We build low-voltage distribution boards and need a three-pole switch-disconnector worked by a handle on the board's front plate.
Fuses upstream clear faults; the switch makes and breaks load current and isolates the outgoing circuit.

1. Volume: 20,000 a year.
2. Supply: 400 V AC, 50 Hz, to IEC 60947-3. Carry 250 A in open air and 180 A in the closed board, 8 kA for 1 s, and withstand an 8 kV impulse.
3. Open: at least 18 mm of air in each pole, visible with the front plate off.
4. Handle: up is ON, down is OFF, at most 100 N. If let go part way, the contacts must not rest half touching. Life 8,000 operations.
5. Abuse: 180 N on the grip against either end of travel, and 150 N with the contacts welded.
6. Mounting panel: four M6 screws, 175 mm wide by 50 mm high. Provide an M6 earth connection.
7. Front plate: 2.5 mm thick, front face 108 mm from the panel. Two 9 mm holes, 102 mm apart vertically; their midpoint is 245 mm above and 97 mm right of the centre of the panel screws. A window 24 mm wide runs from 5 mm above that midpoint to 42 mm below. Allow 7 mm of height adjustment each way.
8. Conductors: M10 lugs, 25 mm wide, top and bottom, at 44 mm pitch, flat sides facing left and right, tightened to 40 N·m.
9. Room: switch body and terminals 190 mm high; everything behind the plate within 120 mm either side of centre; handle at most 250 mm in front of the plate. Mass under 2.5 kg.
10. Dry, locked indoor board. No sealing or padlocking needed.

## Design

**What the board and the hand impose**

The panel and plate leave 105.5 mm of depth. The handle sits 245 mm above the switch and 97 mm to its right, so a linkage must join them. The hardest load is 150 N on the grip with a contact welded. With the grip 175 mm from its pivot and an effective output arm of 27.4 mm, the linkage carries 150 × 175 / 27.4 = 960 N. On a crank with an effective arm of 28.5 mm that is 27 N·m on the rotor.

**Breaking and carrying the current**

1. *Two breaks in each pole.* A pair of blades turns about its middle and bridges an upper and a lower terminal. A knife blade hinged at one terminal would carry 250 A through its hinge and draw only one arc. Here the pivot carries nothing. A turn of 70° opens 11 mm at each end, 22 mm in all.

2. *Copper sections.* The terminal palms are 25 × 3 mm, so 250 / 75 = 3.3 A/mm². Two 14 × 3 mm blades give 3.0 A/mm², rising to 3.9 beside their 3.4 mm peg hole. At 8 kA that short section heats by about 1.75e-8 × (126e6)² / 3.45e6 = 81 K in 1 s. The copper is silvered.

3. *Blades outside the terminal.* The blades grip both faces of each terminal. Leaf springs press them on with an estimated 33 N at each end. Currents in the same direction also pull the blades together: 2e-7 × 4000² × 38 / 6 = 20 N at 8 kA. A rib in the drum keeps the open blades 2.2 mm apart, and the terminal's edge is bevelled to 1 mm, so they ride on again.

4. *A chute at each break.* Five steel plates, 5° apart, split and cool the arc. The six chutes reach 45 mm from the shaft, front and back. That leaves 4.5 mm to the front plate and 11 mm to the panel. End walls shield both, but for a notch at the end nearest the shaft. Whole walls would hide the upper terminals' edges, which lie 19 to 21.9 mm above the shaft, so the notch is 11 mm wide and reaches 23 mm. The splitters' notches run out to 40 mm from the shaft; at 35 mm the lowest plate would block the view above 35 × sin 35° − 0.4 = 19.7 mm. The back chutes have the same notches, so that all six are alike.

**Stacking three poles between fixed screws**

5. *Poles at 40 mm, lugs at 44 mm.* With poles at 44 mm and the same end rooms, the bracket's outer face would stand 83 mm from centre and the screw 87.5 mm. A 10 mm hexagon head does not fit in 4.5 mm. So the poles stand at 40 mm and the outer terminals are cranked outward by 4 mm.

6. *Four shells in a row.* An end shell, two middle shells and a drive shell meet at the pole centres. Two M4 tie rods clamp them and the six terminals together. A single box with a front cover would not press on the terminals' flat faces. The shells stand 0.3 mm apart, so the clamping force goes through the copper. Ears on the terminals sit in the corner posts and take the lug torque. The shells are BMC, a thermoset that does not melt near an arc; hollow rooms keep the mass down.

7. *Insulated tie rods.* Each rod passes through the terminals, only 1.25 mm from live copper. An unbroken glass-fibre tube with a 0.9 mm wall covers it and runs 18 mm past the outer terminals.

8. *Three drums, not one rotor.* A one-piece rotor with 28 mm drums could not pass the 24 mm bores in the barriers. Separate SMC drums couple through four face claws inside those bores. A sintered steel shaft drives the last one.

**Against resting half closed**

9. *An over-centre detent on the rotor.* Two sprung rollers ride on a lobed cam. The blades clear the terminals' edges at about 33° of turn and the crest lies at 40°, where each gap is 3 mm. From ON the springs store 1.8 J over 40° (0.70 rad), an average of 2.6 N·m, against an estimated 1.8 N·m of blade friction. A detent at the handle would leave the linkage's play between itself and the contacts.

**Getting through the window**

10. *An upright rod and a hooked link.* A straight bar from crank to handle would cross the front plate 168 mm below the handle's pivot, far outside the window. Instead the rod stands upright behind the plate at ON, and a 3 mm S355 link hooks forward through the window. The price is bending: the force passes 45 mm beside the rod at the link's lock nut, so 960 × 45 = 43 N·m. On M10 (62 mm³) that is 700 MPa, which calls for hardened and tempered 42CrMo4.

11. *A turnbuckle for height.* The rod has a right-hand thread below and a left-hand one above, so it moves 3 mm a turn without dismantling. Block nuts sit in windows in the fork and link.

12. *A steel-cored handle.* The lever swings 89°. A 4 mm steel plate inside the polyamide carries both pins. At 180 N its 18 mm shank sees 180 × 140 / 216 = 117 MPa, against a yield of 235. Flats on the lever meet ledges in its base at each end; lugs on the drums act 4° later as a backup.

**Making 20,000 a year**

- Shells, drums, crank hub and chute walls: compression moulding. Shells, drums and hub are drawn along the shaft, with 0.5° to 1° of draft.
- Lever and base: injection moulding in PA6-GF30, cored to even walls; the lever is moulded round its core.
- Terminals, blades, leaf springs, brackets, fork, link, arm, lever core and splitters: stamping, with holes kept clear of bends. Only the link's hole for the rod reaches into its bends, so it is drilled after bending.
- Cam and drive shaft: sintering, with straight sides; the cam is hardened.
- Tie tubes, pegs, link pin, spacer and block nuts: sawn from stock.
- Headed pins and collars: cold heading.
- Rod: cut from wire, threaded, milled with two flats, hardened and tempered. Detent springs: coiled wire. Labels: die-cut film.
- Bought: tie rods, nuts, washers, 11 × 11 mm rollers, M5 crank screw, retaining rings, M8 bolts with steel sleeves, and earth hardware.

**Building it from the left end**

1. Fit the splitters and end wall between the cheeks of each chute and stake the splitters.
2. Put blades, springs and peg in each drum; push two terminals between the blades.
3. Stand the tie tubes in the end shell. Add a pole, its two chutes and the next shell, three times.
4. Add drive shaft, cam, rollers and springs, then brackets, tie rods, earth stud, hub and crank.
5. Join fork, rod, nuts and link.
6. Put the lever in its base, drawn 5 mm forward. Insert the link pin through the far cheek, push the lever back and fit the pivot pin.
7. Pin the fork to the crank, adjust the rod and lock it.

**Check against the brief**

- Volume: the processes suit 20,000 a year; not costed.
- 250 A, 180 A enclosed, 8 kA, 8 kV, and making and breaking load current at 400 V, 50 Hz to IEC 60947-3: to be tested. The tie tube's thin wall is the place to watch.
- Air gap, 18 mm: met. Play lets the far pole lag by an estimated 2°, which still leaves 10.8 mm twice, 21.6 mm. Sight of the gaps: met. Whoever works on the outgoing circuit relies on seeing it cut off. The open blades' tips and the lower terminals' edges show through the front slots. Through the chutes' notches the view from straight ahead reaches 40 × sin 35° − 0.4 = 22.5 mm above the shaft, past the upper terminals' edges at 19 to 21.9 mm. Whether the notched chutes put out the arc and shield the front plate and the panel from it must be tested.
- Handle up for ON, down for OFF: met; it swings from 20° forward of upright to 19° below level.
- Handle force, 100 N: to be tested; estimated at 40 N.
- No half-touching rest: not yet met, and to be tested. Friction may hold the rotor within about 4° of the crest, but there the gaps are already open by 1.3 mm or more. The doubtful place is the terminals' bevels: spreading the blades takes more torque than sliding them, so a lever let go there may stay there, and half-closed blades can burn under load. Before release the bevels must become flatter and the cam's crest move toward OFF, until the detent outdoes the blades at every angle where they touch; both torques have to be worked out, and the handle may grow stiffer and the hold at OFF weaker. The model doesn't yet have these changes to the bevels and cam.
- 8,000 operations: to be tested. The detent springs reach about 1,190 MPa at the crest, too much for millions of cycles. Whether they last this life depends on the wire's grade, which must be chosen, and its fatigue worked out, before release.
- 180 N against the stops: the lever core passes by calculation; pin and ledges to be tested.
- 150 N on welded contacts: to be tested. The rod has 700 MPa against about 940. The hub's socket is tighter, at an estimated 120 MPa against 150. The bracket feet also need proving.
- Panel, plate, earth and lug interfaces: met. The brackets' slots fit screws at 175 × 50 mm, and the base bolts are 102 mm apart. The link is 20 mm wide in the 24 mm window and sweeps from about 2 mm above the midpoint to 41 mm below, where the window ends at 42; the bolts' play can take half of that last millimetre. The earth stud is M6, and the 25 mm palms have 10.5 mm holes at 44 mm pitch. The board builder adds the panel screws, lug bolts and two M8 nuts. Lug torque of 40 N·m: to be tested; estimated holding torque 50 N·m.
- Height adjustment, 7 mm: met, 8 mm each way with full nut engagement.
- Room: met. The body is 164 mm high over its terminals (limit 190); parts behind the plate reach 95 mm left and 109 mm right (limit 120); the handle projects 214 mm at mid-swing (limit 250).
- Mass, 2.5 kg: met, 1.96 kg.
- Sealing and padlocking: none provided, as allowed.

design.py (build123d, millimetres) builds the pieces and their assembly, and ends with product, the parts list, where each made piece names the folder of its shop programs. Its other words: bodies: what moves as one, the first standing still; joins: how the copies of a body hold; joints: a tree, each at 0 in the pose drawn; holds_by: the pair that keeps a setting, or hand, or load; stops: copies that meet at the end of a range; loops: pins that close a linkage; followers: pushed along until they touch; springs: their two ends; order: each copy with the way it comes from, and how far; show: about six seconds of the product at work; stands: false if it is held, hung or bolted down; mounted: what a wall, door or bench holds; part_of: the larger machine; yearly: how many are made in a year; spec: the ratings, loads, sizes and flows of such a product; aside: pushed off its place meanwhile; tools: tool points with their payload. Part 1 of 2:

FILE: design.py
"""Three-pole, double-break switch-disconnector, 250 A, with a remote lever. It stands at ON."""
from math import acos, atan2, cos, degrees, radians, sin, sqrt, tan

from build123d import *


# Most pieces are drawn as seen along the shaft: x to the back, y up, z to the right.
DRAFT, DEEP_DRAFT = 0.5, 1
PLAY, RUNNING = 0.2, 0.3
SHEET, SHEET_R = 2, 2  # brackets and fork

# Housing
POLE_PITCH = 40
POLES = (-POLE_PITCH, 0, POLE_PITCH)
CASE_W, CASE_D, CASE_H = 150, 36, 86
ROOM_D, ROOM_H, BARRIER = 30, 78, 6
END_AT = 1.5 * POLE_PITCH  # outer barriers
END_L = CASE_W / 2 - END_AT
SLOT_W, SLOT_H = 11, 51
SEAM = 0.3  # the shells stand apart, so that the tie rods clamp the terminals
STEP_L, STEP_H = 6, 0.3  # a step across the roof and floor at the crank's end
TIE_D, TIE_AT, TIE_HOLE, TIE_L = 4, 35, 4.3, 166  # M4
TIES = ((0, TIE_AT), (0, -TIE_AT))
TUBE_D, TUBE_WALL, TUBE_L = 6, 0.9, 2 * END_AT - 1  # one unbroken tube on each tie rod: 18 of creepage
TUNNEL_D, SEAT_W, SEAT_LOW, SEAT_PLAY = 12, 6, 26.5, 0.15  # corner posts hold the terminals by their ears
BRACKET_H, BRACKET_BACK, FOOT_W = 84, 56, 20
FIX_W, FIX_H, FIX_SLOT = 175, 50, 7  # four M6 screws
EARTH_AT, EARTH_HOLE = (31, 0), 6.6  # M6 stud on the right; the rating label covers the left hole

# Terminals: one-hole palms, lug M10
BAR_W, BAR_T, BAR_HOLE, BAR_REACH = 25, 3, 10.5, 82
CONTACT_AT, CONTACT_W, EAR_W, EAR_L, TUBE_HOLE = 19, 28, 32.5, 8, 6.5
NOSE_W, NOSE_ANGLE = 18, 30  # the blades meet a slanted edge, and leave it last at the chute
BEVEL_L, BEVEL_T = 4, 1
JOGGLE, JOGGLE_AT, JOGGLE_ANGLE, JOGGLE_R = 4, 45, 35, 3
BAR_HOLE_AT, OUTER_PALM = BAR_REACH - BAR_W / 2, POLE_PITCH + JOGGLE + BAR_T / 2

# Rotor
BLADE_ON, ROTOR_TURN, OVERTRAVEL = 105, 70, 4  # at OFF the blades' tips stand out of the slots
BLADE_L, BLADE_W = 56, 14
DRUM_D, JOURNAL_D = 28, 24
DRUM_END, JOURNAL_L = (POLE_PITCH - BARRIER) / 2 - PLAY, 2.7
CLAWS, CLAW_L, CLAW_BORE, CLAW_PLAY = 4, 3.3, 8, 0.08  # face claws couple shaft and drums
SQUARE = 12
RIB_T, WINDOW_W, WINDOW_TOP = 2, 14.4, 8.5
PEG_D, PEG_HOLE, PEG_L, PEG_TOP = 3, 3.4, 28, DRUM_END + CLAW_L
LUG_D, LUG_T = 10, 3
LEAF_T, LEAF_TIP, LEAF_CROWN, LEAF_ANGLE, LEAF_R = 0.5, 7, 6, 21, 3
LEAF_RISE = WINDOW_TOP - 1.5 * BAR_T
LEAF_FREE = 5  # degrees of preload: 0.8 of travel and 33 N on each blade end

# Over-centre detent: about 3.5 Nm either side of its crest, which lies where the gaps are open
CAM_D, CAM_AF, CAM_T, LOBE_D, LOBE_AT, CREST = 18, 15.5, 11.5, 6.5, 8.5, 40
ROLLER_D, DETENT_ANGLE, SEAT_AT = 11, 74, 39.8
ROLLER_AT = LOBE_AT * cos(radians(CREST)) + sqrt((LOBE_D + ROLLER_D)**2 / 4 - (LOBE_AT * sin(radians(CREST)))**2)
ROLLER_LIFT = LOBE_AT + (LOBE_D + ROLLER_D) / 2 - ROLLER_AT
POCKET_W = ROLLER_D + 2 * RUNNING
DETENT_X = (CASE_W - POCKET_W) / 2
COIL_WIRE, COIL_FREE, COIL_L = 2.1, 22.8, SEAT_AT - ROLLER_AT - ROLLER_D / 2

# Arc chutes, one at each break
CHUTE_W, CHUTE_T = 26, 1.5
CHUTE_FRONT, CHUTE_LOW, CHUTE_TOP = -45, 14, 47.5
FRONT_AT, FRONT_TABS, FRONT_TAB = -42, (20, 41), 5
SIGHT_TOP = 23  # notches in end wall and splitters show the upper terminal's edge from straight ahead
LINTEL_BEVEL, HOOK_W = (2.5, 3.5), 4
SPLITTERS, SPLITTER_T = (125, 130, 135, 140, 145), 1  # a fan about the shaft, across the opening gap
SPLITTER_IN, SPLITTER_OUT, SPLITTER_TABS, TAB_W = 25, 47, (30.5, 44), 3
NOTCH_W, NOTCH_ROOT = 12, 40
STAKE_W, STAKE_H = 4.5, 0.6

# Crank and rod, which stands upright at ON; along it, heights count from the crank pin, but PLAIN_FROM and PLAIN_TO from the rod's lower end and LINK_NUT_AT from the link's foot
LINK_X = 97
HUB_D, CRANK_R, CRANK_ON, ARM_W, ARM_T, ARM_TAIL, CRANK_PIN_D = 34, 30, 178, 18, 5, 5, 8
FORK_W, FORK_D, FORK_TOP, FORK_WEB, FORK_EYE, FORK_HOLE = 16, 28, 57, 16, 20, 4
FORK_WAIST = (0, 22, 14)
SPACER_D, SPACER_WALL = 10, 0.8
ARM_X = LINK_X - FORK_W / 2 - 0.5 - ARM_T
SHAFT_X = 2 * POLE_PITCH - DRUM_END  # the shoulder of the drive shaft's square
SQUARE_L = ARM_X - SHAFT_X  # the screw draws the arm onto its end, steel on steel
HUB_L = SQUARE_L - CAM_T - PLAY
SCREW_D, SCREW_L, SCREW_HOLE, SCREW_HEAD = 5, 16, 5.5, 11.2  # ISO 10642 M5
TAP_DRILL, TAP_DEPTH, DRILL_DEPTH = 4.2, 13, 16
BLOCK_W, BLOCK_H, BLOCK_AT = 14, 8, 50
ROD_D, ROD_PITCH, ROD_L, ROD_FROM, ROD_OFFSET = 10, 1.5, 137, 39, 5  # a turnbuckle: M10 below, M10 left-hand above
PLAIN_FROM, PLAIN_TO, FLAT_L, FLAT_AF = 61, 79, 9, 8  # the flats are milled, not pressed
COLLAR_D, COLLAR_T, COLLAR_HUB, COLLAR_H = 24, 2, 17, 4.5
NUT_AF, NUT_H, NUT_AT = 16, 8.4, 65.5  # ISO 4032 M10
LINK_AT, LINK_W, LINK_D, LINK_T, LINK_R, LINK_HOLE, LINK_NUT_AT = 154, 20, 22, 3, 2.5, 10.5, 13
LINK_KNEES = ((-30, 30), (-30, 25))  # under the pivot, and radius: back edge, front edge
LINK_HOOK = ((36, 1, 16), (11, 2, 8), (1, -4.2, 5), (-37, 8, 6), (-33, -9, 6), (0, -14.5, 40), (18, -16, 25))  # about the pivot
LINK_PIN_L, LOADING_SHIFT = 21.7, 5  # the link pin goes in with the lever drawn forward; then the cheeks shut it in

# Lever and base, square to the shaft, on the board's fixed front plate, which passes in front of the chutes.
# The plate has two holes of 9 and a window 24 wide, from 5 above the pivot to 42 below it.
PIVOT, PIN_D, PIN_HOLE = Vector(-72, 245), 6, 6.1
LEVER_ON, LEVER_L, LEVER_W, LEVER_T, LEVER_WALL = 110, 175, 24, 12, 4
GRIP_AT, GRIP_W, GRIP_T, GRIP_RIM = 104, 38, 18, 3.5
LEVER_HOLES, LEVER_HOLE, LEVER_MARK = (56, 118), 5, 88
SECTOR_R = 39
THROW, THROW_ON, STOP_AT = 28, 184, 12  # link pin and stops inside the cheeks
BASE_W, BASE_H, PAD_T, BASE_WALL = 30, 130, 14, 3
CHEEK_R, CHEEK_GAP, PIVOT_H = 44, 14, 20
BOLT_AT, BOLT_SEAT, BOLT_AF, BOLT_L = 51, 8, 13, 25  # ISO 4017 M8
SLEEVE_D = 11  # steel sleeves take the bolts' clamping force
LEDGE_W, LEDGE_FROM, LEDGE_GROOVE = 10, 20, 4.5
LABEL_T, POSITION_LABEL, RATING_LABEL = 0.2, (12, 58), (34, 46)

UP = (Align.CENTER, Align.CENTER, Align.MIN)
DOWN = (Align.CENTER, Align.CENTER, Align.MAX)


def polar(radius, angle):
    return Vector(radius * cos(radians(angle)), radius * sin(radians(angle)))


def bearing(vector):
    return degrees(atan2(vector.Y, vector.X)) % 360


# The four-bar linkage. Against welded contacts, 150 N on the grip (IEC 60947-3) is 960 N in the rod and 27 Nm on the rotor.
CRANK_PIN, LINK_PIN = polar(CRANK_R, CRANK_ON), PIVOT + polar(THROW, THROW_ON)
COUPLER = LINK_PIN - CRANK_PIN
SPAN = polar(CRANK_R, CRANK_ON + ROTOR_TURN) - PIVOT
LEVER_TURN = bearing(SPAN) - THROW_ON - degrees(acos((SPAN.length**2 + THROW**2 - COUPLER.length**2) / (2 * SPAN.length * THROW)))


def outline(*corners):
    """A polygon of (x, y) or (x, y, corner radius)."""
    with BuildSketch(mode=Mode.PRIVATE) as sketch:
        Polygon(*[c[:2] for c in corners], align=None)
        for x, y, radius in (c for c in corners if len(c) == 3):
            fillet(sketch.vertices().sort_by_distance((x, y, 0))[0], radius)
    return sketch.sketch


def drafted(sketch, depth, mode=Mode.ADD, angle=DRAFT):
    """Extrudes a BuildSketch so that it narrows with depth, up or down."""
    for face in sketch.sketch_local.faces():
        prism = Solid.extrude_taper(face, (0, 0, abs(depth)), angle)
        add(sketch.workplanes[0] * (prism if depth > 0 else prism.mirror()), mode=mode)


def square(play=0):
    """The drive shaft's square, which carries cam and hub."""
    return RectangleRounded(SQUARE + play, SQUARE + play, 1.5, mode=Mode.PRIVATE)


def claws(step=0):
    """A ring of face claws; with step 1, the ring that meshes with it."""
    half = 90 / CLAWS
    with BuildSketch(mode=Mode.PRIVATE) as sketch:
        with PolarLocations(CLAW_PLAY / 2 / sin(radians(half)), CLAWS, 2 * half * step):
            Polygon((0, 0), polar(JOURNAL_D, -half), polar(JOURNAL_D, half), align=None)
        Circle((JOURNAL_D - RUNNING - PLAY * step) / 2, mode=Mode.INTERSECT)
        Circle(CLAW_BORE / 2, mode=Mode.SUBTRACT)
    return sketch.sketch


def lead_in(way=1):
    """The ends of a terminal's slanted edge."""
    return [Vector(CONTACT_AT, way * NOSE_W / 2), Vector(CONTACT_AT + (CONTACT_W - NOSE_W) / 2 * tan(radians(NOSE_ANGLE)), way * CONTACT_W / 2)]


def terminal_outline():
    side, ear, low, high = CONTACT_W / 2, EAR_W / 2, TIE_AT - EAR_L / 2, TIE_AT + EAR_L / 2
    with BuildSketch(mode=Mode.PRIVATE) as sketch:
        add(outline((CONTACT_AT, 0), (BAR_REACH, 0), (BAR_REACH, BAR_W / 2, 1.5), (JOGGLE_AT - 0.5, BAR_W / 2, 1), (CASE_H / 2, side, 1),
                    (high, side, 0.8), (high, ear, 0.8), (low, ear, 0.8), (low, side, 0.8), *[(end.X, end.Y, 1.5) for end in lead_in()[::-1]]))
        mirror(about=Plane.XZ)
    return sketch.sketch


def lintel(play=0):
    """The bevelled top of a chute's window, from the inside to the front."""
    return [(LINTEL_BEVEL[0] - CASE_D / 2 - play, SEAT_LOW - play), (-CASE_D / 2 - play, SEAT_LOW + LINTEL_BEVEL[1] - play)]


def shell(left, right):
    """A slice of the housing about its barrier. Each side holds half a "pole", the "detent", or is an "end"."""
    sides = [(way, kind, POLE_PITCH / 2 if kind == "pole" else END_L) for way, kind in ((-1, left), (1, right))]
    with BuildPart() as part:
        with BuildSketch() as section:
            RectangleRounded(CASE_D, CASE_H, 3)
        for way, kind, length in sides:
            drafted(section, way * length)
        for way, kind, length in sides:
            mouth = Plane.XY.offset(way * length)
            with BuildSketch(mouth) as room:
                RectangleRounded(ROOM_D, ROOM_H, 1)
                with GridLocations(0, CASE_H, 1, 2):
                    SlotCenterToCenter(CASE_H - 2 * TIE_AT, TUNNEL_D, rotation=90, mode=Mode.SUBTRACT)
                if kind == "pole":
                    with GridLocations(CASE_D, CASE_H, 2, 2):
                        RectangleRounded(2 * SEAT_W, CASE_H - 2 * SEAT_LOW, 1, mode=Mode.SUBTRACT)
                if kind == "detent":
                    Rectangle(2 * CASE_H, POCKET_W + 8, rotation=DETENT_ANGLE, mode=Mode.SUBTRACT)
                    Rectangle(CASE_D, CASE_D, mode=Mode.SUBTRACT)
                    Circle(JOURNAL_D / 2 + 1)
            drafted(room, way * (BARRIER / 2 - length), Mode.SUBTRACT, DEEP_DRAFT if kind == "detent" else DRAFT)
            if kind == "detent":
                with BuildSketch(mouth) as pockets:
                    RectangleRounded(2 * SEAT_AT + PLAY / 2, POCKET_W, RUNNING, rotation=DETENT_ANGLE)
                drafted(pockets, -POCKET_W, Mode.SUBTRACT)
                with BuildSketch(mouth) as steps:
                    with GridLocations(0, CASE_H + 2, 1, 2):
                        Rectangle(CASE_D, 2 + 2 * STEP_H + PLAY)
                drafted(steps, -STEP_L, Mode.SUBTRACT)
            if kind == "pole":
                with Locations(mouth):
                    Box(CASE_D, CASE_H, SEAM, mode=Mode.SUBTRACT)
                with BuildSketch(mouth) as slots:
                    Rectangle(2 * CASE_D, SLOT_H)
                drafted(slots, -way * SLOT_W / 2, Mode.SUBTRACT)
                with BuildSketch(mouth) as windows:
                    with PolarLocations(0, 2):
                        Polygon((-CASE_D, CHUTE_LOW), (0, CHUTE_LOW), (0, SEAT_LOW), *lintel(), align=None)
                drafted(windows, -way * (CHUTE_W / 2 + PLAY), Mode.SUBTRACT)
                with BuildSketch(mouth) as seats:
                    with PolarLocations(0, 2, 90):
                        add(terminal_outline())
                    offset(amount=SEAT_PLAY)
                extrude(seats.sketch, -way * BAR_T / 2, mode=Mode.SUBTRACT)
            with BuildSketch(mouth) as bores:
                with Locations(*TIES):
                    Circle((TUBE_D + PLAY if kind == "pole" else TIE_HOLE) / 2 + length * tan(radians(DRAFT)))
            drafted(bores, -way * length, Mode.SUBTRACT)
        Cylinder(JOURNAL_D / 2, BARRIER, mode=Mode.SUBTRACT)
    return part.part


def make_end_shell():
    return shell("end", "pole")


def make_middle_shell():
    return shell("pole", "pole")


def make_drive_shell():
    return shell("pole", "detent")


def make_tie_tube():
    """It insulates a tie rod from all three poles, and lines up the shells."""
    return ring(TUBE_D, TUBE_D - 2 * TUBE_WALL, TUBE_L)


def make_bracket():
    """The right one; turned over it is the left one."""
    with BuildPart() as part:
        with BuildSketch(Plane.XZ):
            add(outline((-CASE_D / 2, 0), (BRACKET_BACK, 0, SHEET_R + SHEET), (BRACKET_BACK, FOOT_W), (BRACKET_BACK - SHEET, FOOT_W),
                        (BRACKET_BACK - SHEET, SHEET, SHEET_R), (-CASE_D / 2, SHEET)))
        extrude(amount=BRACKET_H / 2, both=True)
        fillet(part.edges().filter_by(Axis.X).group_by(Axis.Z)[-1], 5)
        fillet(part.edges().filter_by(Axis.Z).group_by(Axis.X)[0], 3)
        Hole(JOURNAL_D / 2)
        with Locations(*TIES):
            Hole(TIE_HOLE / 2)
        with Locations(EARTH_AT):
            Hole(EARTH_HOLE / 2)
        with BuildSketch(Plane.YZ.offset(BRACKET_BACK)):
            with Locations((FIX_H / 2, FOOT_W), (-FIX_H / 2, FOOT_W)):
                SlotCenterToCenter(CASE_W + 2 * FOOT_W - FIX_W, FIX_SLOT, rotation=90)
        extrude(amount=-SHEET, mode=Mode.SUBTRACT)
    return part.part


def terminal(joggle):
    lower, upper = [], []
    if joggle:
        half, run = tan(radians(JOGGLE_ANGLE / 2)), joggle / tan(radians(JOGGLE_ANGLE))
        inner, outer = JOGGLE_R, JOGGLE_R + BAR_T
        lower = [(JOGGLE_AT + outer * half, 0, outer), (JOGGLE_AT + outer * half + run, joggle, inner)]
        upper = [(JOGGLE_AT + inner * half + run, joggle + BAR_T, outer), (JOGGLE_AT + inner * half, BAR_T, inner)]
    with BuildPart() as part:
        with BuildSketch(Plane.XZ):
            add(outline((0, 0), *lower, (BAR_REACH, joggle), (BAR_REACH, joggle + BAR_T), *upper, (0, BAR_T)))
        extrude(amount=EAR_W, both=True)
        extrude(terminal_outline(), BAR_W, both=True, mode=Mode.INTERSECT)
        for way in (-1, 1):
            inward = polar(1, -way * NOSE_ANGLE)
            with BuildSketch(Plane(lead_in(way)[0] + (0, 0, BAR_T / 2), x_dir=inward, z_dir=inward.cross(Vector(0, 0, 1)))):
                Polygon((0, BAR_T / 2 - BEVEL_T), (BEVEL_L, BAR_T / 2), (0, BAR_T / 2), align=None)
                mirror(about=Plane.XZ)
            extrude(amount=CONTACT_W, both=True, mode=Mode.SUBTRACT)
        with Locations((BAR_HOLE_AT, 0)):
            Hole(BAR_HOLE / 2)
        with Locations((TIE_AT, 0)):
            Hole(TUBE_HOLE / 2)
    return part.part


def make_straight_terminal():
    return terminal(0)


def make_cranked_terminal():
    return terminal(JOGGLE)


def drum_windows():
    """Where the two blades pass through the drum, seen along them."""
    with BuildSketch(mode=Mode.PRIVATE) as sketch:
        Rectangle(WINDOW_W, 2 * WINDOW_TOP)
        Rectangle(DRUM_D, RIB_T, mode=Mode.SUBTRACT)
    return sketch.sketch


def peg_bore():
    """From the drum's right face down through the rib."""
    with BuildPart(mode=Mode.PRIVATE) as part:
        with BuildSketch(Plane.XY.offset(DRUM_END)) as mouth:
            Circle((PEG_D + PLAY) / 2 + DRUM_END * tan(radians(DRAFT)))
        drafted(mouth, -DRUM_END - RIB_T)
    return part.part


def make_drum():
    lug_reach = (ROOM_D - LUG_D) / 2 / sin(radians(ROTOR_TURN / 2 + OVERTRAVEL))  # the lugs meet the front and back walls past ON and OFF
    with BuildPart() as part:
        with BuildSketch(Plane.XY.offset(DRUM_END)) as body:
            Circle(DRUM_D / 2)
        drafted(body, -2 * DRUM_END, angle=DEEP_DRAFT)
        with BuildSketch(Plane.XY.offset(DRUM_END)) as lugs:
            SlotCenterToCenter(2 * lug_reach, LUG_D, rotation=90 - BLADE_ON - ROTOR_TURN / 2)
        drafted(lugs, -LUG_T)
        with BuildSketch(Plane.XY.offset(-DRUM_END)) as journal:
            Circle((JOURNAL_D - RUNNING) / 2)
        drafted(journal, -JOURNAL_L, angle=DEEP_DRAFT)
        for step, root, length in ((0, DRUM_END, CLAW_L), (1, -DRUM_END - JOURNAL_L, -CLAW_L)):
            with BuildSketch(Plane.XY.offset(root)) as coupling:
                add(claws(step))
            drafted(coupling, length)
        for way in (-1, 1):
            with BuildSketch(Plane.YZ.offset(way * DRUM_D / 2)) as windows:
                add(drum_windows())
            drafted(windows, -way * DRUM_D / 2, Mode.SUBTRACT)
        add(peg_bore(), mode=Mode.SUBTRACT)
    return part.part


def make_blade_peg():
    """It passes through a pole's blades and springs; its end stands out for pliers, and the next drum or the drive shaft shuts it in."""
    with BuildPart() as part:
        Cylinder(PEG_D / 2, PEG_L, align=DOWN)
    return part.part


def make_contact_blade():
    with BuildPart() as part:
        with BuildSketch() as plan:
            Circle(BLADE_L / 2)
            Rectangle(2 * BLADE_L, BLADE_W, mode=Mode.INTERSECT)
            fillet(plan.edges().filter_by(Axis.X).vertices(), 2)
        extrude(amount=BAR_T)
        Hole(PEG_HOLE / 2)
    return part.part


def leaf_leg():
    """The straight length that brings a contact spring's tip to the window's wall."""
    angle = radians(LEAF_ANGLE)
    return (LEAF_RISE - LEAF_T - LEAF_R * (1 - cos(angle))) / sin(angle)


def make_contact_spring():
    half = tan(radians(LEAF_ANGLE / 2))
    knee = Vector(LEAF_CROWN / 2 + LEAF_R * half, LEAF_T)
    tip = knee + polar(LEAF_R * half + leaf_leg(), LEAF_ANGLE)
    under = tip + polar(LEAF_T, LEAF_ANGLE - 90)
    with BuildPart() as part:
        with BuildSketch(Plane.XZ):
            add(outline((0, 0), (knee.X + LEAF_T * half, 0, LEAF_R + LEAF_T), (under.X, under.Y), (tip.X, tip.Y),
                        (knee.X, knee.Y, LEAF_R), (0, LEAF_T)))
            mirror(about=Plane.YZ)
        extrude(amount=BLADE_W, both=True)
        with BuildSketch():  # the legs taper
            waist = LEAF_CROWN / 2 + 2
            Polygon((0, 0), (under.X + 1, 0), (under.X, LEAF_TIP / 2), (waist, BLADE_W / 2), (0, BLADE_W / 2), align=None)
            mirror(about=Plane.YZ)
            mirror(about=Plane.XZ)
        extrude(amount=WINDOW_TOP, both=True, mode=Mode.INTERSECT)
        Hole(PEG_HOLE / 2)
    return part.part


def make_detent_cam():
    """Each roller lies between two lobes at ON and at OFF, and crosses the middle one."""
    with BuildPart() as part:
        with BuildSketch() as star:
            Circle(CAM_D / 2)
            Rectangle(CAM_AF, 2 * CAM_D, rotation=DETENT_ANGLE, mode=Mode.INTERSECT)
            for lobe in (-CREST, CREST, 2 * ROTOR_TURN - CREST):
                with PolarLocations(LOBE_AT, 2, DETENT_ANGLE - lobe):
                    Circle(LOBE_D / 2)
            fillet(star.vertices().filter_by(lambda v: Vector(v).length < LOBE_AT + LOBE_D / 3), 1)
            add(square(PLAY / 2), rotation=DETENT_ANGLE, mode=Mode.SUBTRACT)
        extrude(amount=CAM_T / 2, both=True)
    return part.part


def make_drive_shaft():
    """Its journal runs in the last barrier, and its claws drive the drums"""
    with BuildPart() as part:
        Cylinder((JOURNAL_D - RUNNING) / 2, JOURNAL_L, align=DOWN)
        with BuildSketch(Plane.XY.offset(-JOURNAL_L)):
            add(claws(), rotation=BLADE_ON + 180 / CLAWS)
        extrude(amount=-CLAW_L)
        with BuildSketch():
            add(square(), rotation=DETENT_ANGLE)
        extrude(amount=SQUARE_L)
        with Locations((0, 0, SQUARE_L)):
            Hole(SCREW_D / 2, TAP_DEPTH)
            Hole(TAP_DRILL / 2, DRILL_DEPTH)
    return part.part


def arm_outline(play=0):
    return Pos((CRANK_R - ARM_TAIL) / 2, 0) * SlotCenterToCenter(CRANK_R + ARM_TAIL, ARM_W + play, mode=Mode.PRIVATE)


def make_crank_hub():
    """The arm lies in its outer face, on z = 0; its neck runs in the bracket."""
    with BuildPart() as part:
        with BuildSketch() as body:
            Circle(HUB_D / 2)
        for length in (ARM_T, CASE_W / 2 + SHEET + RUNNING - ARM_X):
            drafted(body, length, angle=DEEP_DRAFT)
        Cylinder((JOURNAL_D - RUNNING) / 2, HUB_L, align=DOWN)
        with BuildSketch(Plane.XY.offset(ARM_T)) as bed:
            add(arm_outline(PLAY))
        drafted(bed, -ARM_T, Mode.SUBTRACT)
        with BuildSketch(Plane.XY.offset(-HUB_L)) as socket:
            add(square(PLAY), rotation=DETENT_ANGLE - CRANK_ON)
        drafted(socket, HUB_L, Mode.SUBTRACT)
    return part.part


def make_crank_arm():
    with BuildPart() as part:
        with BuildSketch():
            add(arm_outline())
        extrude(amount=ARM_T)
        with Locations((0, 0, ARM_T)):
            CounterSinkHole(SCREW_HOLE / 2, SCREW_HEAD / 2, counter_sink_angle=90)
        with Locations((CRANK_R, 0)):
            Hole(CRANK_PIN_D / 2)
    return part.part


def make_chute_cheek():
    low, wall, post = CHUTE_LOW + RUNNING, RUNNING - ROOM_D / 2, RUNNING + SEAT_W - CASE_D / 2
    with BuildPart() as part:
        with BuildSketch():  # its tail hooks behind the wall, below and above the window
            Polygon((CHUTE_FRONT, low), (wall, low), (wall, low - 3), (wall + HOOK_W, low - 3), (post + HOOK_W, low + 1),
                    (post + HOOK_W, SEAT_LOW + HOOK_W), (post, SEAT_LOW + HOOK_W), (post, SEAT_LOW - RUNNING), *lintel(RUNNING),
                    (-CASE_D / 2 - RUNNING, CHUTE_TOP), (CHUTE_FRONT, CHUTE_TOP), align=None)
            with Locations(*[Rot(Z=angle) * Pos(tab, 0) for tab in SPLITTER_TABS for angle in SPLITTERS]):
                Rectangle(TAB_W + RUNNING, SPLITTER_T + PLAY, mode=Mode.SUBTRACT)
            with Locations(*[(FRONT_AT, height) for height in FRONT_TABS]):
                Rectangle(CHUTE_T + RUNNING, FRONT_TAB + RUNNING, mode=Mode.SUBTRACT)
        extrude(amount=CHUTE_T)
    return part.part


def make_chute_front():
    with BuildPart() as part:
        with BuildSketch():
            with Locations((0, (CHUTE_LOW + CHUTE_TOP) / 2)):
                Rectangle(CHUTE_W - 2 * CHUTE_T, CHUTE_TOP - CHUTE_LOW - 1)
            with Locations(*[(0, height) for height in FRONT_TABS]):
                Rectangle(CHUTE_W + 2, FRONT_TAB)
            with Locations((0, CHUTE_LOW)):
                RectangleRounded(SLOT_W, 2 * (SIGHT_TOP - CHUTE_LOW), 1, mode=Mode.SUBTRACT)
        extrude(amount=CHUTE_T / 2, both=True)
    return part.part


def make_splitter(staked=True):
    """Its notch clears the blades, then narrows to draw the arc in. The outer tabs are staked."""
    side, inner, outer = CHUTE_W / 2 - CHUTE_T, *SPLITTER_TABS
    with BuildPart() as part:
        with BuildSketch():
            add(outline((SPLITTER_OUT, 0), (SPLITTER_OUT, side, 1), (SPLITTER_IN, side, 1), (SPLITTER_IN, NOTCH_W / 2, 1),
                        (BLADE_L / 2 + 1, NOTCH_W / 2, 2), (NOTCH_ROOT, 1.5, 1), (NOTCH_ROOT, 0)))
            for tab, length in ((inner, CHUTE_T), (outer, CHUTE_T if staked else CHUTE_T + STAKE_H * STAKE_W / TAB_W)):
                with Locations((tab, side + length / 2)):
                    Rectangle(TAB_W, length)
            if staked:
                with Locations((outer, (CHUTE_W + STAKE_H) / 2)):
                    Rectangle(STAKE_W, STAKE_H)
            mirror(about=Plane.XZ)
        extrude(amount=SPLITTER_T / 2, both=True)
    return part.part


def fork_leg():
    """About the rod's axis, level with the crank pin."""
    back, web_low = FORK_D / 2, FORK_TOP - FORK_WEB
    with BuildSketch(mode=Mode.PRIVATE) as sketch:
        front, low = -ROD_OFFSET - FORK_EYE / 2, -FORK_EYE / 2
        add(outline((front, low, 9.5), (back - 2, low, 15), (back, FORK_TOP, 1), (-back, FORK_TOP), (-back, web_low),
                    (-back + 6, web_low, 1), FORK_WAIST, (front, 6, 10)))
        with Locations((-ROD_OFFSET, 0)):
            Circle((CRANK_PIN_D + PLAY) / 2, mode=Mode.SUBTRACT)
        with Locations((0, BLOCK_AT - PLAY / 2)):
            Rectangle(BLOCK_W + PLAY, BLOCK_H + PLAY, mode=Mode.SUBTRACT)
    return sketch.sketch


def channel(width, height, radius, sheet=SHEET):
    """A U of sheet that stands on y = 0."""
    out, inside = width / 2, width / 2 - sheet
    return outline((-out, 0, radius + sheet), (out, 0, radius + sheet), (out, height), (inside, height),
                   (inside, sheet, radius), (-inside, sheet, radius), (-inside, height), (-out, height))


def make_fork():
    with BuildPart() as part:
        with BuildSketch(Plane.ZX.shift_origin((-FORK_D / 2, 0, 0))):
            add(channel(FORK_W, FORK_D, SHEET_R))
        extrude(amount=FORK_TOP)
        split(bisect_by=Plane.ZX.offset(FORK_TOP - FORK_WEB))
        with BuildSketch(Plane.ZX.offset(FORK_TOP - FORK_WEB)):
            with GridLocations(FORK_W - SHEET, 0, 2, 1):
                Rectangle(SHEET, 2 * FORK_D)
        extrude(amount=-FORK_TOP)
        extrude(fork_leg(), FORK_W, both=True, mode=Mode.INTERSECT)
        with Locations(Location((0, FORK_TOP - FORK_WEB / 2, 0), (0, 90, 0))):
            Hole(FORK_HOLE / 2)
    return part.part


def block_nut(length):
    with BuildPart() as part:
        Box(BLOCK_W, length, BLOCK_H)
        Hole(ROD_D / 2)
    return part.part


def make_fork_nut():
    """The rod between the legs lets it shift only half a sheet, so it stays in both windows."""
    return block_nut(FORK_W)


def make_link_nut():
    """Left-hand. A block bears on the whole sill of each window, where a hexagon has only its corners"""
    return block_nut(LINK_W)


def make_spacer():
    with BuildPart() as part:
        Cylinder(SPACER_D / 2, FORK_W - 2 * SHEET - 2 * RUNNING)
        Hole(SPACER_D / 2 - SPACER_WALL)
    return part.part


def make_rod():
    with BuildPart() as part:
        Cylinder(ROD_D / 2, ROD_L, align=UP)
        chamfer(part.edges().filter_by(GeomType.CIRCLE), 0.8)
        with Locations((0, 0, (PLAIN_FROM + PLAIN_TO) / 2)), GridLocations(FLAT_AF + ROD_D, 0, 2, 1):
            Box(ROD_D, ROD_D, FLAT_L, mode=Mode.SUBTRACT)
    return part.part


def make_collar():
    """A round thin nut. The lower one takes up the fork's play, and its nut is run down on it at installation."""
    with BuildPart() as part:
        with BuildSketch(Plane.XZ):
            step = COLLAR_H - COLLAR_T
            add(outline((ROD_D / 2, 0), (COLLAR_HUB / 2, 0, 0.5), (COLLAR_HUB / 2, step, 0.5), (COLLAR_D / 2, step, 0.5),
                        (COLLAR_D / 2, COLLAR_H, 0.5), (ROD_D / 2, COLLAR_H)))
        revolve()
    return part.part


def link_leg():
    """About the rod's axis at the link's foot. Inside the base it hooks under the pivot"""
    half, pivot = LINK_D / 2, PIVOT - CRANK_PIN - (ROD_OFFSET, LINK_AT)
    back, front = [(way * half, pivot.Y + y, radius) for way, (y, radius) in zip((1, -1), LINK_KNEES)]
    with BuildSketch(mode=Mode.PRIVATE) as sketch:
        add(outline((-half, 0), (half, 0), back, *[(pivot.X + x, pivot.Y + y, radius) for x, y, radius in LINK_HOOK], front))
        with Locations(pivot + polar(THROW, THROW_ON)):
            Circle((PIN_D + PLAY) / 2, mode=Mode.SUBTRACT)
        with Locations((0, LINK_NUT_AT + PLAY / 2)):
            Rectangle(BLOCK_W + PLAY, BLOCK_H + PLAY, mode=Mode.SUBTRACT)
    return sketch.sketch


def make_link(drilled=True):
    with BuildPart() as part:
        with BuildSketch(Plane.ZY):
            add(channel(LINK_W, BASE_H, LINK_R, LINK_T))
        extrude(amount=BASE_H, both=True)
        extrude(link_leg(), LINK_W, both=True, mode=Mode.INTERSECT)
        if drilled:
            with Locations(Plane.XZ):
                Hole(LINK_HOLE / 2)
    return part.part


def lever_root(length):
    """Shank and sector, along x. The sector's flanks meet the base's ledges at ON and at OFF."""
    with BuildSketch(mode=Mode.PRIVATE) as sketch:
        with Locations(Rot(Z=180)):
            Circle(SECTOR_R)
        Rectangle(length, LEVER_W, align=(Align.MIN, Align.CENTER))
        with Locations(*[Rot(Z=-LEVER_ON - turn) * Pos(STOP_AT, 0) for turn in (0, LEVER_TURN)]):
            Rectangle(SECTOR_R, 2 * SECTOR_R, align=(Align.MIN, Align.CENTER), mode=Mode.SUBTRACT)
        fillet(sketch.vertices().filter_by(lambda v: abs(Vector(v).length - SECTOR_R) < 0.01), 3)
    return sketch.sketch


def lever_holes():
    with BuildSketch(mode=Mode.PRIVATE) as sketch:
        with Locations((0, 0), polar(THROW, THROW_ON - LEVER_ON)):
            Circle(PIN_HOLE / 2)
        with Locations(*[(at, 0) for at in LEVER_HOLES]):
            Circle(LEVER_HOLE / 2)
    return sketch.sketch


def make_lever():
    flare = Vector(GRIP_AT - LEVER_L, LEVER_W / 2)
    tangent = polar(GRIP_W / 2, bearing(flare) - degrees(acos(GRIP_W / 2 / flare.length)))
    with BuildSketch() as grip:
        with BuildLine():
            ends = [(LEVER_L + tangent.X, way * tangent.Y) for way in (1, -1)]
            Polyline(ends[0], (GRIP_AT, LEVER_W / 2), (GRIP_AT, -LEVER_W / 2), ends[1])
            ThreePointArc(ends[1], (LEVER_L + GRIP_W / 2, 0), ends[0])
        make_face()
    with BuildPart() as part:
        with BuildSketch() as plan:
            add([lever_root(GRIP_AT), grip.sketch])
            fillet(plan.vertices().filter_by(lambda v: abs(v.X - GRIP_AT) < 0.01), 100)
        extrude(amount=GRIP_T, taper=DEEP_DRAFT)
        with BuildSketch(Plane.XZ):  # the grip thickens toward its tip
            tip = LEVER_L + GRIP_W / 2 + 1
            add(outline((-SECTOR_R, 0), (tip, 0), (tip, GRIP_T / 2), (GRIP_AT, LEVER_T / 2, 100), (-SECTOR_R, LEVER_T / 2)))
        extrude(amount=2 * SECTOR_R, both=True, mode=Mode.INTERSECT)
        sides = part.faces().filter_by(lambda face: 0 < face.normal_at().Z < 0.5)
        fillet(sides.edges().filter_by(lambda edge: edge.bounding_box().min.Z > 1), 0.8)
        with BuildSketch(Plane.XY.offset(GRIP_T / 2)) as recess:
            add(grip.sketch)
            offset(amount=-GRIP_RIM)
            fillet(recess.vertices().group_by(Axis.X)[0], 2)
        extrude(amount=(LEVER_WALL - GRIP_T) / 2, taper=2 * DEEP_DRAFT, mode=Mode.SUBTRACT)
        extrude(lever_holes(), GRIP_T, mode=Mode.SUBTRACT)
        mirror(about=Plane.XY)
        with Locations(*[Location((LEVER_MARK, way * LEVER_W / 2, 0), (90, 0, 0)) for way in (-1, 1)]):  # a shallow round mark on each edge
            Cylinder(1.5, 0.4, mode=Mode.SUBTRACT)
        add(make_lever_core(), mode=Mode.SUBTRACT)
    return part.part


def make_lever_core():
    """The steel inside the lever, which carries both pins"""
    with BuildPart() as part:
        with BuildSketch():
            add(lever_root(GRIP_AT + 5))
            offset(amount=-3, kind=Kind.INTERSECTION)
            add(lever_holes(), mode=Mode.SUBTRACT)
        extrude(amount=LEVER_T / 2 - LEVER_WALL, both=True)
    return part.part


def base_form(inset):
    """The lever base's outside, or with an inset its hollow. Its back is z = 0, its length y."""
    radius, pad = CHEEK_R - inset, PAD_T - inset
    flank = polar(radius, 3)
    foot = flank.X + (PIVOT_H + flank.Y) * tan(radians(3))
    with BuildPart(mode=Mode.PRIVATE) as part:
        with BuildSketch():
            RectangleRounded(BASE_W - 2 * inset, BASE_H - 2 * inset, 5 - inset)
        extrude(amount=PIVOT_H + CHEEK_R + 1, taper=DEEP_DRAFT)
        with BuildSketch(Plane.YZ):
            with BuildLine():
                ends = [(way * flank.X, PIVOT_H + flank.Y) for way in (1, -1)]
                ThreePointArc(ends[0], (0, PIVOT_H + radius), ends[1])
                Polyline(ends[1], (-foot, 0), (foot, 0), ends[0])
            make_face()
            Rectangle(2 * BASE_H, 2 * pad)
        extrude(amount=BASE_W, both=True, mode=Mode.INTERSECT)
    return part.part


def base_pin_holes():
    """(y, z, side, diameter) of the pivot's holes, and of one on the far side, off the link pin's path, to load it"""
    throw = polar(THROW, THROW_ON)
    return [(0, PIVOT_H, -1, PIN_HOLE), (0, PIVOT_H, 1, PIN_HOLE), (throw.Y, PIVOT_H - throw.X + LOADING_SHIFT, 1, PIN_D + 0.5)]


def make_lever_base():
    bolts = ((0, BOLT_AT), (0, -BOLT_AT))
    with BuildPart() as part:
        add(base_form(0))
        add(base_form(BASE_WALL), mode=Mode.SUBTRACT)
        with BuildSketch(Plane.XY.offset(PIVOT_H + CHEEK_R)) as slot:
            Rectangle(CHEEK_GAP, BASE_H)
        drafted(slot, PAD_T - PIVOT_H - CHEEK_R, Mode.SUBTRACT)
        with BuildSketch(Plane.XY.offset(PAD_T - BASE_WALL)) as bosses:
            with Locations(*bolts):
                RegularPolygon(BOLT_AF / 2 + 2.5, 6, major_radius=False, rotation=30)
            with GridLocations(0, BASE_H - 8, 1, 2):  # ties to the end walls
                Rectangle(BASE_WALL, 4)
            with GridLocations(0, SECTOR_R + BOLT_AT, 1, 2):  # and to the ledges
                Rectangle(LEDGE_W + 1, BOLT_AT - SECTOR_R)
        drafted(bosses, BASE_WALL - PAD_T)
        with BuildSketch() as ledges:
            with GridLocations(0, LEDGE_FROM + BOLT_AT, 1, 2):
                Rectangle(LEDGE_W, BOLT_AT - LEDGE_FROM)
        drafted(ledges, PIVOT_H - STOP_AT)
        with BuildSketch() as coring:
            ledge_to = BOLT_AT - SLEEVE_D / 2
            with GridLocations(0, LEDGE_FROM + ledge_to, 1, 2):
                Rectangle(BASE_WALL, ledge_to - LEDGE_FROM - 2 * BASE_WALL)
        drafted(coring, LEDGE_GROOVE, Mode.SUBTRACT, DEEP_DRAFT)
        with BuildSketch(Plane.XY.offset(PAD_T)) as pockets:
            with Locations(*bolts):
                RegularPolygon(BOLT_AF / 2 + PLAY, 6, major_radius=False, rotation=30)
        drafted(pockets, BOLT_SEAT - PAD_T, Mode.SUBTRACT)
        with Locations(*bolts):
            Hole(SLEEVE_D / 2)
        with Locations((0, 0, PAD_T)), GridLocations(BASE_W - 10, BASE_H - 10, 2, 2):  # a shallow round mark in each corner
            Cylinder(2, 0.4, mode=Mode.SUBTRACT)
        for y, z, side, diameter in base_pin_holes():
            with Locations(Location((0, y, z), (0, side * 90, 0))):
                Cylinder(diameter / 2, BASE_W, align=UP, mode=Mode.SUBTRACT)
    return part.part


# Headed pins for E-clips DIN 6799: shank, head, grip, the groove's diameter and width
CRANK_PIN_SIZE = (CRANK_PIN_D - PLAY / 2, 12, LINK_X + FORK_W / 2 + RUNNING - ARM_X, 7, 0.95)
PIVOT_PIN_SIZE = (PIN_D - PLAY / 2, 9, BASE_W, 5, 0.75)
HEAD_H, PIN_TAIL, KNURL_D = 2.5, 3, CRANK_PIN_D + 0.1


def headed_pin(shank, head, grip, groove, width):
    with BuildPart() as part:
        Cylinder(head / 2, HEAD_H, align=DOWN)
        Cylinder(shank / 2, grip + PIN_TAIL, align=UP)
        rims = part.edges().filter_by(GeomType.CIRCLE).sort_by(Axis.Z)
        chamfer([rims[0], rims[-1]], 0.5)
        with BuildSketch(Plane.XY.offset(grip)):
            Circle(shank)
            Circle(groove / 2, mode=Mode.SUBTRACT)
        extrude(amount=width, mode=Mode.SUBTRACT)
    return part.part


def make_crank_pin():
    """Its knurled neck is pressed into the arm"""
    with BuildPart() as part:
        add(headed_pin(*CRANK_PIN_SIZE))
        Cylinder(KNURL_D / 2, ARM_T, align=UP)
    return part.part


def make_pivot_pin():
    return headed_pin(*PIVOT_PIN_SIZE)


def make_link_pin():
    """It floats from cheek to cheek of the base, so that neither leg of the link can leave it."""
    with BuildPart() as part:
        Cylinder(PIN_D / 2, LINK_PIN_L)
    return part.part


def ring(outside, bore, height):
    with BuildPart() as part:
        Cylinder(outside / 2, height, align=UP)
        Hole(bore / 2)
    return part.part


def make_detent_spring():
    return ring(ROLLER_D, ROLLER_D - 2 * COIL_WIRE, COIL_L)


def label(width, height):
    with BuildPart() as part:
        with BuildSketch():
            RectangleRounded(width, height, 1.5)
        extrude(amount=LABEL_T)
    return part.part


def make_position_label():
    return label(*POSITION_LABEL)


def make_rating_label():
    return label(*RATING_LABEL)


# Bought parts
def bar(diameter, length, align=Align.CENTER):
    with BuildPart() as part:
        Cylinder(diameter / 2, length, align=align)
        chamfer(part.edges().filter_by(GeomType.CIRCLE), 0.4)
    return part.part


def hexagon(thread, flats, height, shank=0):
    """A nut, or with a shank a bolt."""
    corner = flats / 2 / cos(radians(30))
    with BuildPart() as part:
        Cylinder(corner + 0.01, height, align=UP)
        chamfer(part.edges().filter_by(GeomType.CIRCLE), corner - flats / 2 + 0.2)
        with BuildSketch():
            RegularPolygon(corner, 6)
        extrude(amount=height, mode=Mode.INTERSECT)
        if shank:
            Cylinder(thread / 2, shank, align=DOWN)
        else:
            Hole(thread / 2)
    return part.part


def make_crank_screw():
    with BuildPart() as part:
        Cone(SCREW_D / 2, SCREW_HEAD / 2, (SCREW_HEAD - SCREW_D) / 2, align=DOWN)
        Cylinder(SCREW_D / 2, SCREW_L, align=DOWN)
        with BuildSketch():
            RegularPolygon(3 / 2, 6, major_radius=False)
        extrude(amount=-2, mode=Mode.SUBTRACT)
    return part.part


def open_ring(outside, bore, height, gap):
    """An E-clip, spring washer or split sleeve at its fitted size"""
    with BuildPart() as part:
        add(ring(outside, bore, height))
        with Locations((outside / 2, 0)):
            Box(outside, gap, outside, mode=Mode.SUBTRACT)
    return part.part


def on_shaft(x, at=(0, 0), angle=0):
    """A place in the cross-section at x."""
    return Location(Plane((x, 0, BAR_REACH), x_dir=(0, 1, 0), z_dir=(1, 0, 0))) * Pos(Vector(at)) * Rot(Z=angle)


def point(x, at=(0, 0)):
    return on_shaft(x, at).position


def toward(angle):
    return [0, cos(radians(angle)), sin(radians(angle))]


ROD_FRAME = on_shaft(LINK_X, CRANK_PIN) * Pos(ROD_OFFSET, 0)
DETENTS = (DETENT_ANGLE, DETENT_ANGLE + 180)
BASE_FRAME = on_shaft(LINK_X, PIVOT) * Pos(PIVOT_H, 0) * Rot(Y=-90)
PIVOT_X = LINK_X - BASE_W / 2 + (PIVOT_H - PIVOT_PIN_SIZE[1] / 2) * tan(radians(DEEP_DRAFT))


def on_rod(height):
    return ROD_FRAME * Pos(0, height) * Rot(X=-90)


def on_bracket(at, lift, way=1):
    """A place over the right or left bracket's outer face, facing outward."""
    return on_shaft(way * (CASE_W / 2 + SHEET + lift), at) * Rot(X=90 - 90 * way)


def on_ties(lift):
    return [on_bracket(at, lift, way) for way in (-1, 1) for at in TIES]

if __name__ == "__main__":
    middle, bracket, straight, cranked = make_middle_shell(), make_bracket(), make_straight_terminal(), make_cranked_terminal()
    drum, blade, leaf, peg, coil = make_drum(), make_contact_blade(), make_contact_spring(), make_blade_peg(), make_detent_spring()
    cheek, front, splitter, collar = make_chute_cheek(), make_chute_front(), make_splitter(), make_collar()
    BOTH_WAYS = (Rot(X=180), Rot(X=0))
    CHUTES = [on_shaft(x, angle=angle) for x in POLES for angle in (0, 180)]
    assembly = Compound(children=[
        on_shaft(-END_AT) * make_end_shell(),  # End shell-1
        *[on_shaft(way * POLE_PITCH / 2) * middle for way in (-1, 1)],  # Middle shell
        on_shaft(END_AT) * make_drive_shell(),  # Drive shell-1
        *[on_shaft(0) * way * Pos(Z=CASE_W / 2) * bracket for way in BOTH_WAYS],  # Bracket
        *[on_shaft(TIE_L / 2, at) * bar(TIE_D, TIE_L, DOWN) for at in TIES],  # Tie rod
        *[on_shaft(-TUBE_L / 2, at) * make_tie_tube() for at in TIES],  # Tie tube
        *[place * ring(9, 4.3, 0.8) for place in on_ties(0)],  # Washer
        *[place * open_ring(7.6, 4.1, 0.9, 0.3) for place in on_ties(0.8)],  # Spring washer
        *[place * hexagon(TIE_D, 7, 3.2) for place in on_ties(1.7)],  # Tie nut
        on_bracket(EARTH_AT, -SHEET) * Rot(X=180) * hexagon(6, 10, 4, 20),  # Earth stud-1
        *[on_bracket(EARTH_AT, lift) * open_ring(11.8, 6.1, 1.6, 0.5) for lift in (0, 6.8)],  # Earth washer
        *[on_bracket(EARTH_AT, lift) * hexagon(6, 10, 5.2) for lift in (1.6, 8.4)],  # Earth nut
        *[on_shaft(-BAR_T / 2, angle=angle) * straight for angle in (90, 270)],  # Straight terminal
        *[on_shaft(0, angle=angle) * way * Pos(Z=POLE_PITCH - BAR_T / 2) * cranked for way in BOTH_WAYS for angle in (90, 270)],  # Cranked terminal
        *[on_shaft(x, angle=BLADE_ON) * drum for x in POLES],  # Drum
        *[on_shaft(x, angle=BLADE_ON) * way * Pos(Z=BAR_T / 2) * blade for x in POLES for way in BOTH_WAYS],  # Contact blade
        *[on_shaft(x, angle=BLADE_ON) * way * Pos(Z=1.5 * BAR_T) * leaf for x in POLES for way in BOTH_WAYS],  # Contact spring
        *[on_shaft(x + PEG_TOP) * peg for x in POLES],  # Blade peg
        *[place * Pos(Z=side) * cheek for place in CHUTES for side in (-CHUTE_W / 2, CHUTE_W / 2 - CHUTE_T)],  # Chute cheek
        *[place * Pos(FRONT_AT, 0) * Rot(Y=90) * front for place in CHUTES],  # Chute front
        *[place * Rot(Z=angle) * Rot(X=90) * splitter for place in CHUTES for angle in SPLITTERS],  # Splitter
        on_shaft(SHAFT_X) * make_drive_shaft(),  # Drive shaft-1
        on_shaft(SHAFT_X + CAM_T / 2) * make_detent_cam(),  # Detent cam-1
        *[on_shaft(DETENT_X, polar(ROLLER_AT, angle)) * bar(ROLLER_D, ROLLER_D) for angle in DETENTS],  # Roller
        *[on_shaft(DETENT_X, polar(SEAT_AT, angle), angle) * Rot(Y=-90) * coil for angle in DETENTS],  # Detent spring
        on_shaft(ARM_X, angle=CRANK_ON) * make_crank_hub(),  # Crank hub-1
        on_shaft(ARM_X, angle=CRANK_ON) * make_crank_arm(),  # Crank arm-1
        on_shaft(ARM_X + ARM_T) * make_crank_screw(),  # Crank screw-1
        on_shaft(ARM_X, CRANK_PIN) * make_crank_pin(),  # Crank pin-1
        on_shaft(ARM_X + CRANK_PIN_SIZE[2], CRANK_PIN) * open_ring(14, 7, 0.9, 5.8),  # Crank clip-1
        on_shaft(LINK_X, CRANK_PIN) * make_spacer(),  # Spacer-1
        ROD_FRAME * make_fork(),  # Fork-1
        on_rod(BLOCK_AT) * make_fork_nut(),  # Fork nut-1
        on_rod(ROD_FROM) * make_rod(),  # Rod-1
        *[on_rod(height) * collar for height in (FORK_TOP, NUT_AT + NUT_H)],  # Collar
        on_rod(NUT_AT) * hexagon(ROD_D, NUT_AF, NUT_H),  # Rod nut-1
        on_rod(LINK_AT - NUT_H) * hexagon(ROD_D, NUT_AF, NUT_H),  # Left-hand rod nut-1
        on_rod(LINK_AT + LINK_NUT_AT) * make_link_nut(),  # Link nut-1
        ROD_FRAME * Pos(0, LINK_AT) * make_link(),  # Link-1
        on_shaft(LINK_X, LINK_PIN) * make_link_pin(),  # Link pin-1
        on_shaft(LINK_X, PIVOT, LEVER_ON) * make_lever(),  # Lever-1
        on_shaft(LINK_X, PIVOT, LEVER_ON) * make_lever_core(),  # Lever core-1
        BASE_FRAME * make_lever_base(),  # Lever base-1
        *[BASE_FRAME * Pos(0, way * BOLT_AT) * open_ring(SLEEVE_D, 9, BOLT_SEAT, 0.5) for way in (1, -1)],  # Base sleeve
        *[BASE_FRAME * Pos(0, way * BOLT_AT, BOLT_SEAT) * Rot(Z=30) * hexagon(8, BOLT_AF, 5.3, BOLT_L) for way in (1, -1)],  # Base bolt
        on_shaft(PIVOT_X, PIVOT) * make_pivot_pin(),  # Pivot pin-1
        on_shaft(PIVOT_X + BASE_W, PIVOT) * open_ring(11, 5, 0.7, 4.1),  # Pivot clip-1
        on_shaft(END_AT, (-CASE_D / 2, 0)) * Rot(Y=DRAFT - 90) * Pos(END_L / 2, 0) * make_position_label(),  # Position label-1
        BASE_FRAME * Pos(-BASE_W / 2, 0) * Rot(Y=DEEP_DRAFT - 90) * Pos(PAD_T / 2, 0) * make_position_label(),  # Position label-2
        on_shaft(-CASE_W / 2 - SHEET - LABEL_T, EARTH_AT) * make_rating_label(),  # Rating label-1
    ])


def copies(name, first, last):
    return [f"{name}-{n}" for n in range(first, last + 1)]


def made(name, material, finish, **more):
    return {name: {"folder": name.lower().replace(" ", "_"), "material": material, "finish": finish, **more}}


def thread(male, start, end, d=ROD_D, pitch=ROD_PITCH, **more):
    return {"male": male, "d": d, "pitch": pitch, "from": [0, 0, start], "to": [0, 0, end], **more}


def put(names, way, travel):
    return {"put": [names] if isinstance(names, str) else names, "from": way, "travel": travel}


LEFT, RIGHT, FRONT, BACK = [-1, 0, 0], [1, 0, 0], [0, -1, 0], [0, 1, 0]
ROD_UP, ROD_DOWN = [0, 0, 1], [0, 0, -1]
TERMINALS = (copies("Cranked terminal", 1, 2), copies("Straight terminal", 1, 2), copies("Cranked terminal", 3, 4))
YELLOW_ZINC = "brass"
LAMINATE = "#cdb455 plastic"
BASE_SET = ["Lever base-1", "Position label-2", *copies("Base sleeve", 1, 2), *copies("Base bolt", 1, 2)]


def pole_steps(n, next_shell):
    upper, lower = TERMINALS[n - 1]
    return [
        *[{"group": f"chute {k}", "steps": [
            {"put": [f"Chute cheek-{2 * k - 1}"]},
            put([f"Chute front-{k}", *copies("Splitter", 5 * k - 4, 5 * k)], RIGHT, 10),
            put(f"Chute cheek-{2 * k}", RIGHT, 10)]} for k in (2 * n - 1, 2 * n)],
        {"group": f"pole {n}", "steps": [
            {"put": [f"Drum-{n}"]},
            *[put(copies(name, 2 * n - 1, 2 * n), toward(BLADE_ON), BLADE_L) for name in ("Contact blade", "Contact spring")],
            put(f"Blade peg-{n}", RIGHT, PEG_L + 5), put(upper, [0, 0, 1], 20), put(lower, [0, 0, -1], 20)]},
        put([f"@pole {n}", f"@chute {2 * n - 1}", f"@chute {2 * n}"], RIGHT, TUBE_L + 10),
        put(next_shell, RIGHT, TUBE_L)]


product = {
    "name": "Three-pole switch-disconnector with remote lever",
    "yearly": 20000,
    "pieces": {
        **made("End shell", "BMC", "black plastic"),
        **made("Middle shell", "BMC", "black plastic"),
        **made("Drive shell", "BMC", "black plastic"),
        **made("Tie tube", "filament-wound GRP", LAMINATE),
        **made("Bracket", "steel DC01", "zinc steel"),
        **made("Straight terminal", "copper ETP", "silver"),
        **made("Cranked terminal", "copper ETP", "silver"),
        **made("Drum", "SMC", "#d9d7d0 plastic"),
        **made("Contact blade", "copper ETP", "silver"),
        **made("Contact spring", "stainless spring steel 301", "stainless steel", flexible=True),
        **made("Blade peg", "G10 laminate", LAMINATE),
        **made("Chute cheek", "SMC", LAMINATE),
        **made("Chute front", "SMC", LAMINATE),
        **made("Splitter", "steel DC01", "zinc steel", set=True),
        **made("Drive shaft", "sintered steel", "blackened steel", threads=[thread(False, SQUARE_L - TAP_DEPTH, SQUARE_L, SCREW_D, 0.8)]),
        **made("Detent cam", "sintered steel", "blackened steel"),
        **made("Detent spring", "spring steel", "blackened steel"),
        **made("Crank hub", "SMC", "black plastic"),
        **made("Crank arm", "structural steel S355", YELLOW_ZINC),
        **made("Crank pin", "cold-heading steel C10C", YELLOW_ZINC),
        **made("Spacer", "mild steel S235", YELLOW_ZINC),
        **made("Fork", "structural steel S355", YELLOW_ZINC),
        **made("Fork nut", "mild steel S235", "zinc steel", threads=[thread(False, -BLOCK_H / 2, BLOCK_H / 2)]),
        **made("Rod", "alloy steel 42CrMo4", "zinc steel", threads=[thread(True, 0, PLAIN_FROM), thread(True, PLAIN_TO, ROD_L, left=True)]),
        **made("Collar", "cold-heading steel C10C", YELLOW_ZINC, threads=[thread(False, 0, COLLAR_H)]),
        **made("Link", "structural steel S355", YELLOW_ZINC),
        **made("Link nut", "mild steel S235", "zinc steel", threads=[thread(False, -BLOCK_H / 2, BLOCK_H / 2, left=True)]),
        **made("Link pin", "steel C45", "zinc steel"),
        **made("Lever", "PA6-GF30", "#38363a plastic"),
        **made("Lever core", "mild steel S235", "zinc steel"),
        **made("Lever base", "PA6-GF30", "#c9c9c7 plastic"),
        **made("Pivot pin", "bolt steel 23MnB4", YELLOW_ZINC),
        **made("Position label", "polyester film", "white plastic"),
        **made("Rating label", "polyester film", "white plastic"),
        "Tie rod": {"bought": f"ROD M4x{TIE_L}", "finish": "zinc steel"},
        "Washer": {"bought": "ISO7089 M4", "finish": YELLOW_ZINC},
        "Spring washer": {"bought": "spring lock washer M4, DIN 127 B, 4.1 x 7.6 x 0.9", "material": "spring steel", "finish": "zinc steel", "grams": 0.2},
        "Tie nut": {"bought": "ISO4032 M4", "finish": "zinc steel"},
        "Earth stud": {"bought": "ISO4017 M6x20", "finish": "zinc steel"},
        "Earth washer": {"bought": "spring lock washer M6, DIN 127 B, 6.1 x 11.8 x 1.6", "material": "spring steel", "finish": "zinc steel", "grams": 0.8},
        "Earth nut": {"bought": "ISO4032 M6", "finish": "zinc steel"},
        "Roller": {"bought": "hardened cylindrical roller 11 x 11, DIN 5402", "material": "bearing steel 100Cr6", "finish": "steel", "grams": 8},
        "Crank screw": {"bought": f"ISO10642 M5x{SCREW_L} thread lock", "finish": "zinc steel"},
        "Crank clip": {"bought": "DIN6799 7"},
        "Rod nut": {"bought": "ISO4032 M10", "finish": "zinc steel"},
        "Left-hand rod nut": {"bought": "ISO4032 M10 left-hand", "finish": "zinc steel"},
        "Base sleeve": {"bought": "split compression limiter for M8, 9 x 11 x 8", "material": "spring steel", "finish": "zinc steel", "grams": 2},
        "Base bolt": {"bought": f"ISO4017 M8x{BOLT_L}", "finish": "zinc steel"},
        "Pivot clip": {"bought": "DIN6799 5"},
    },
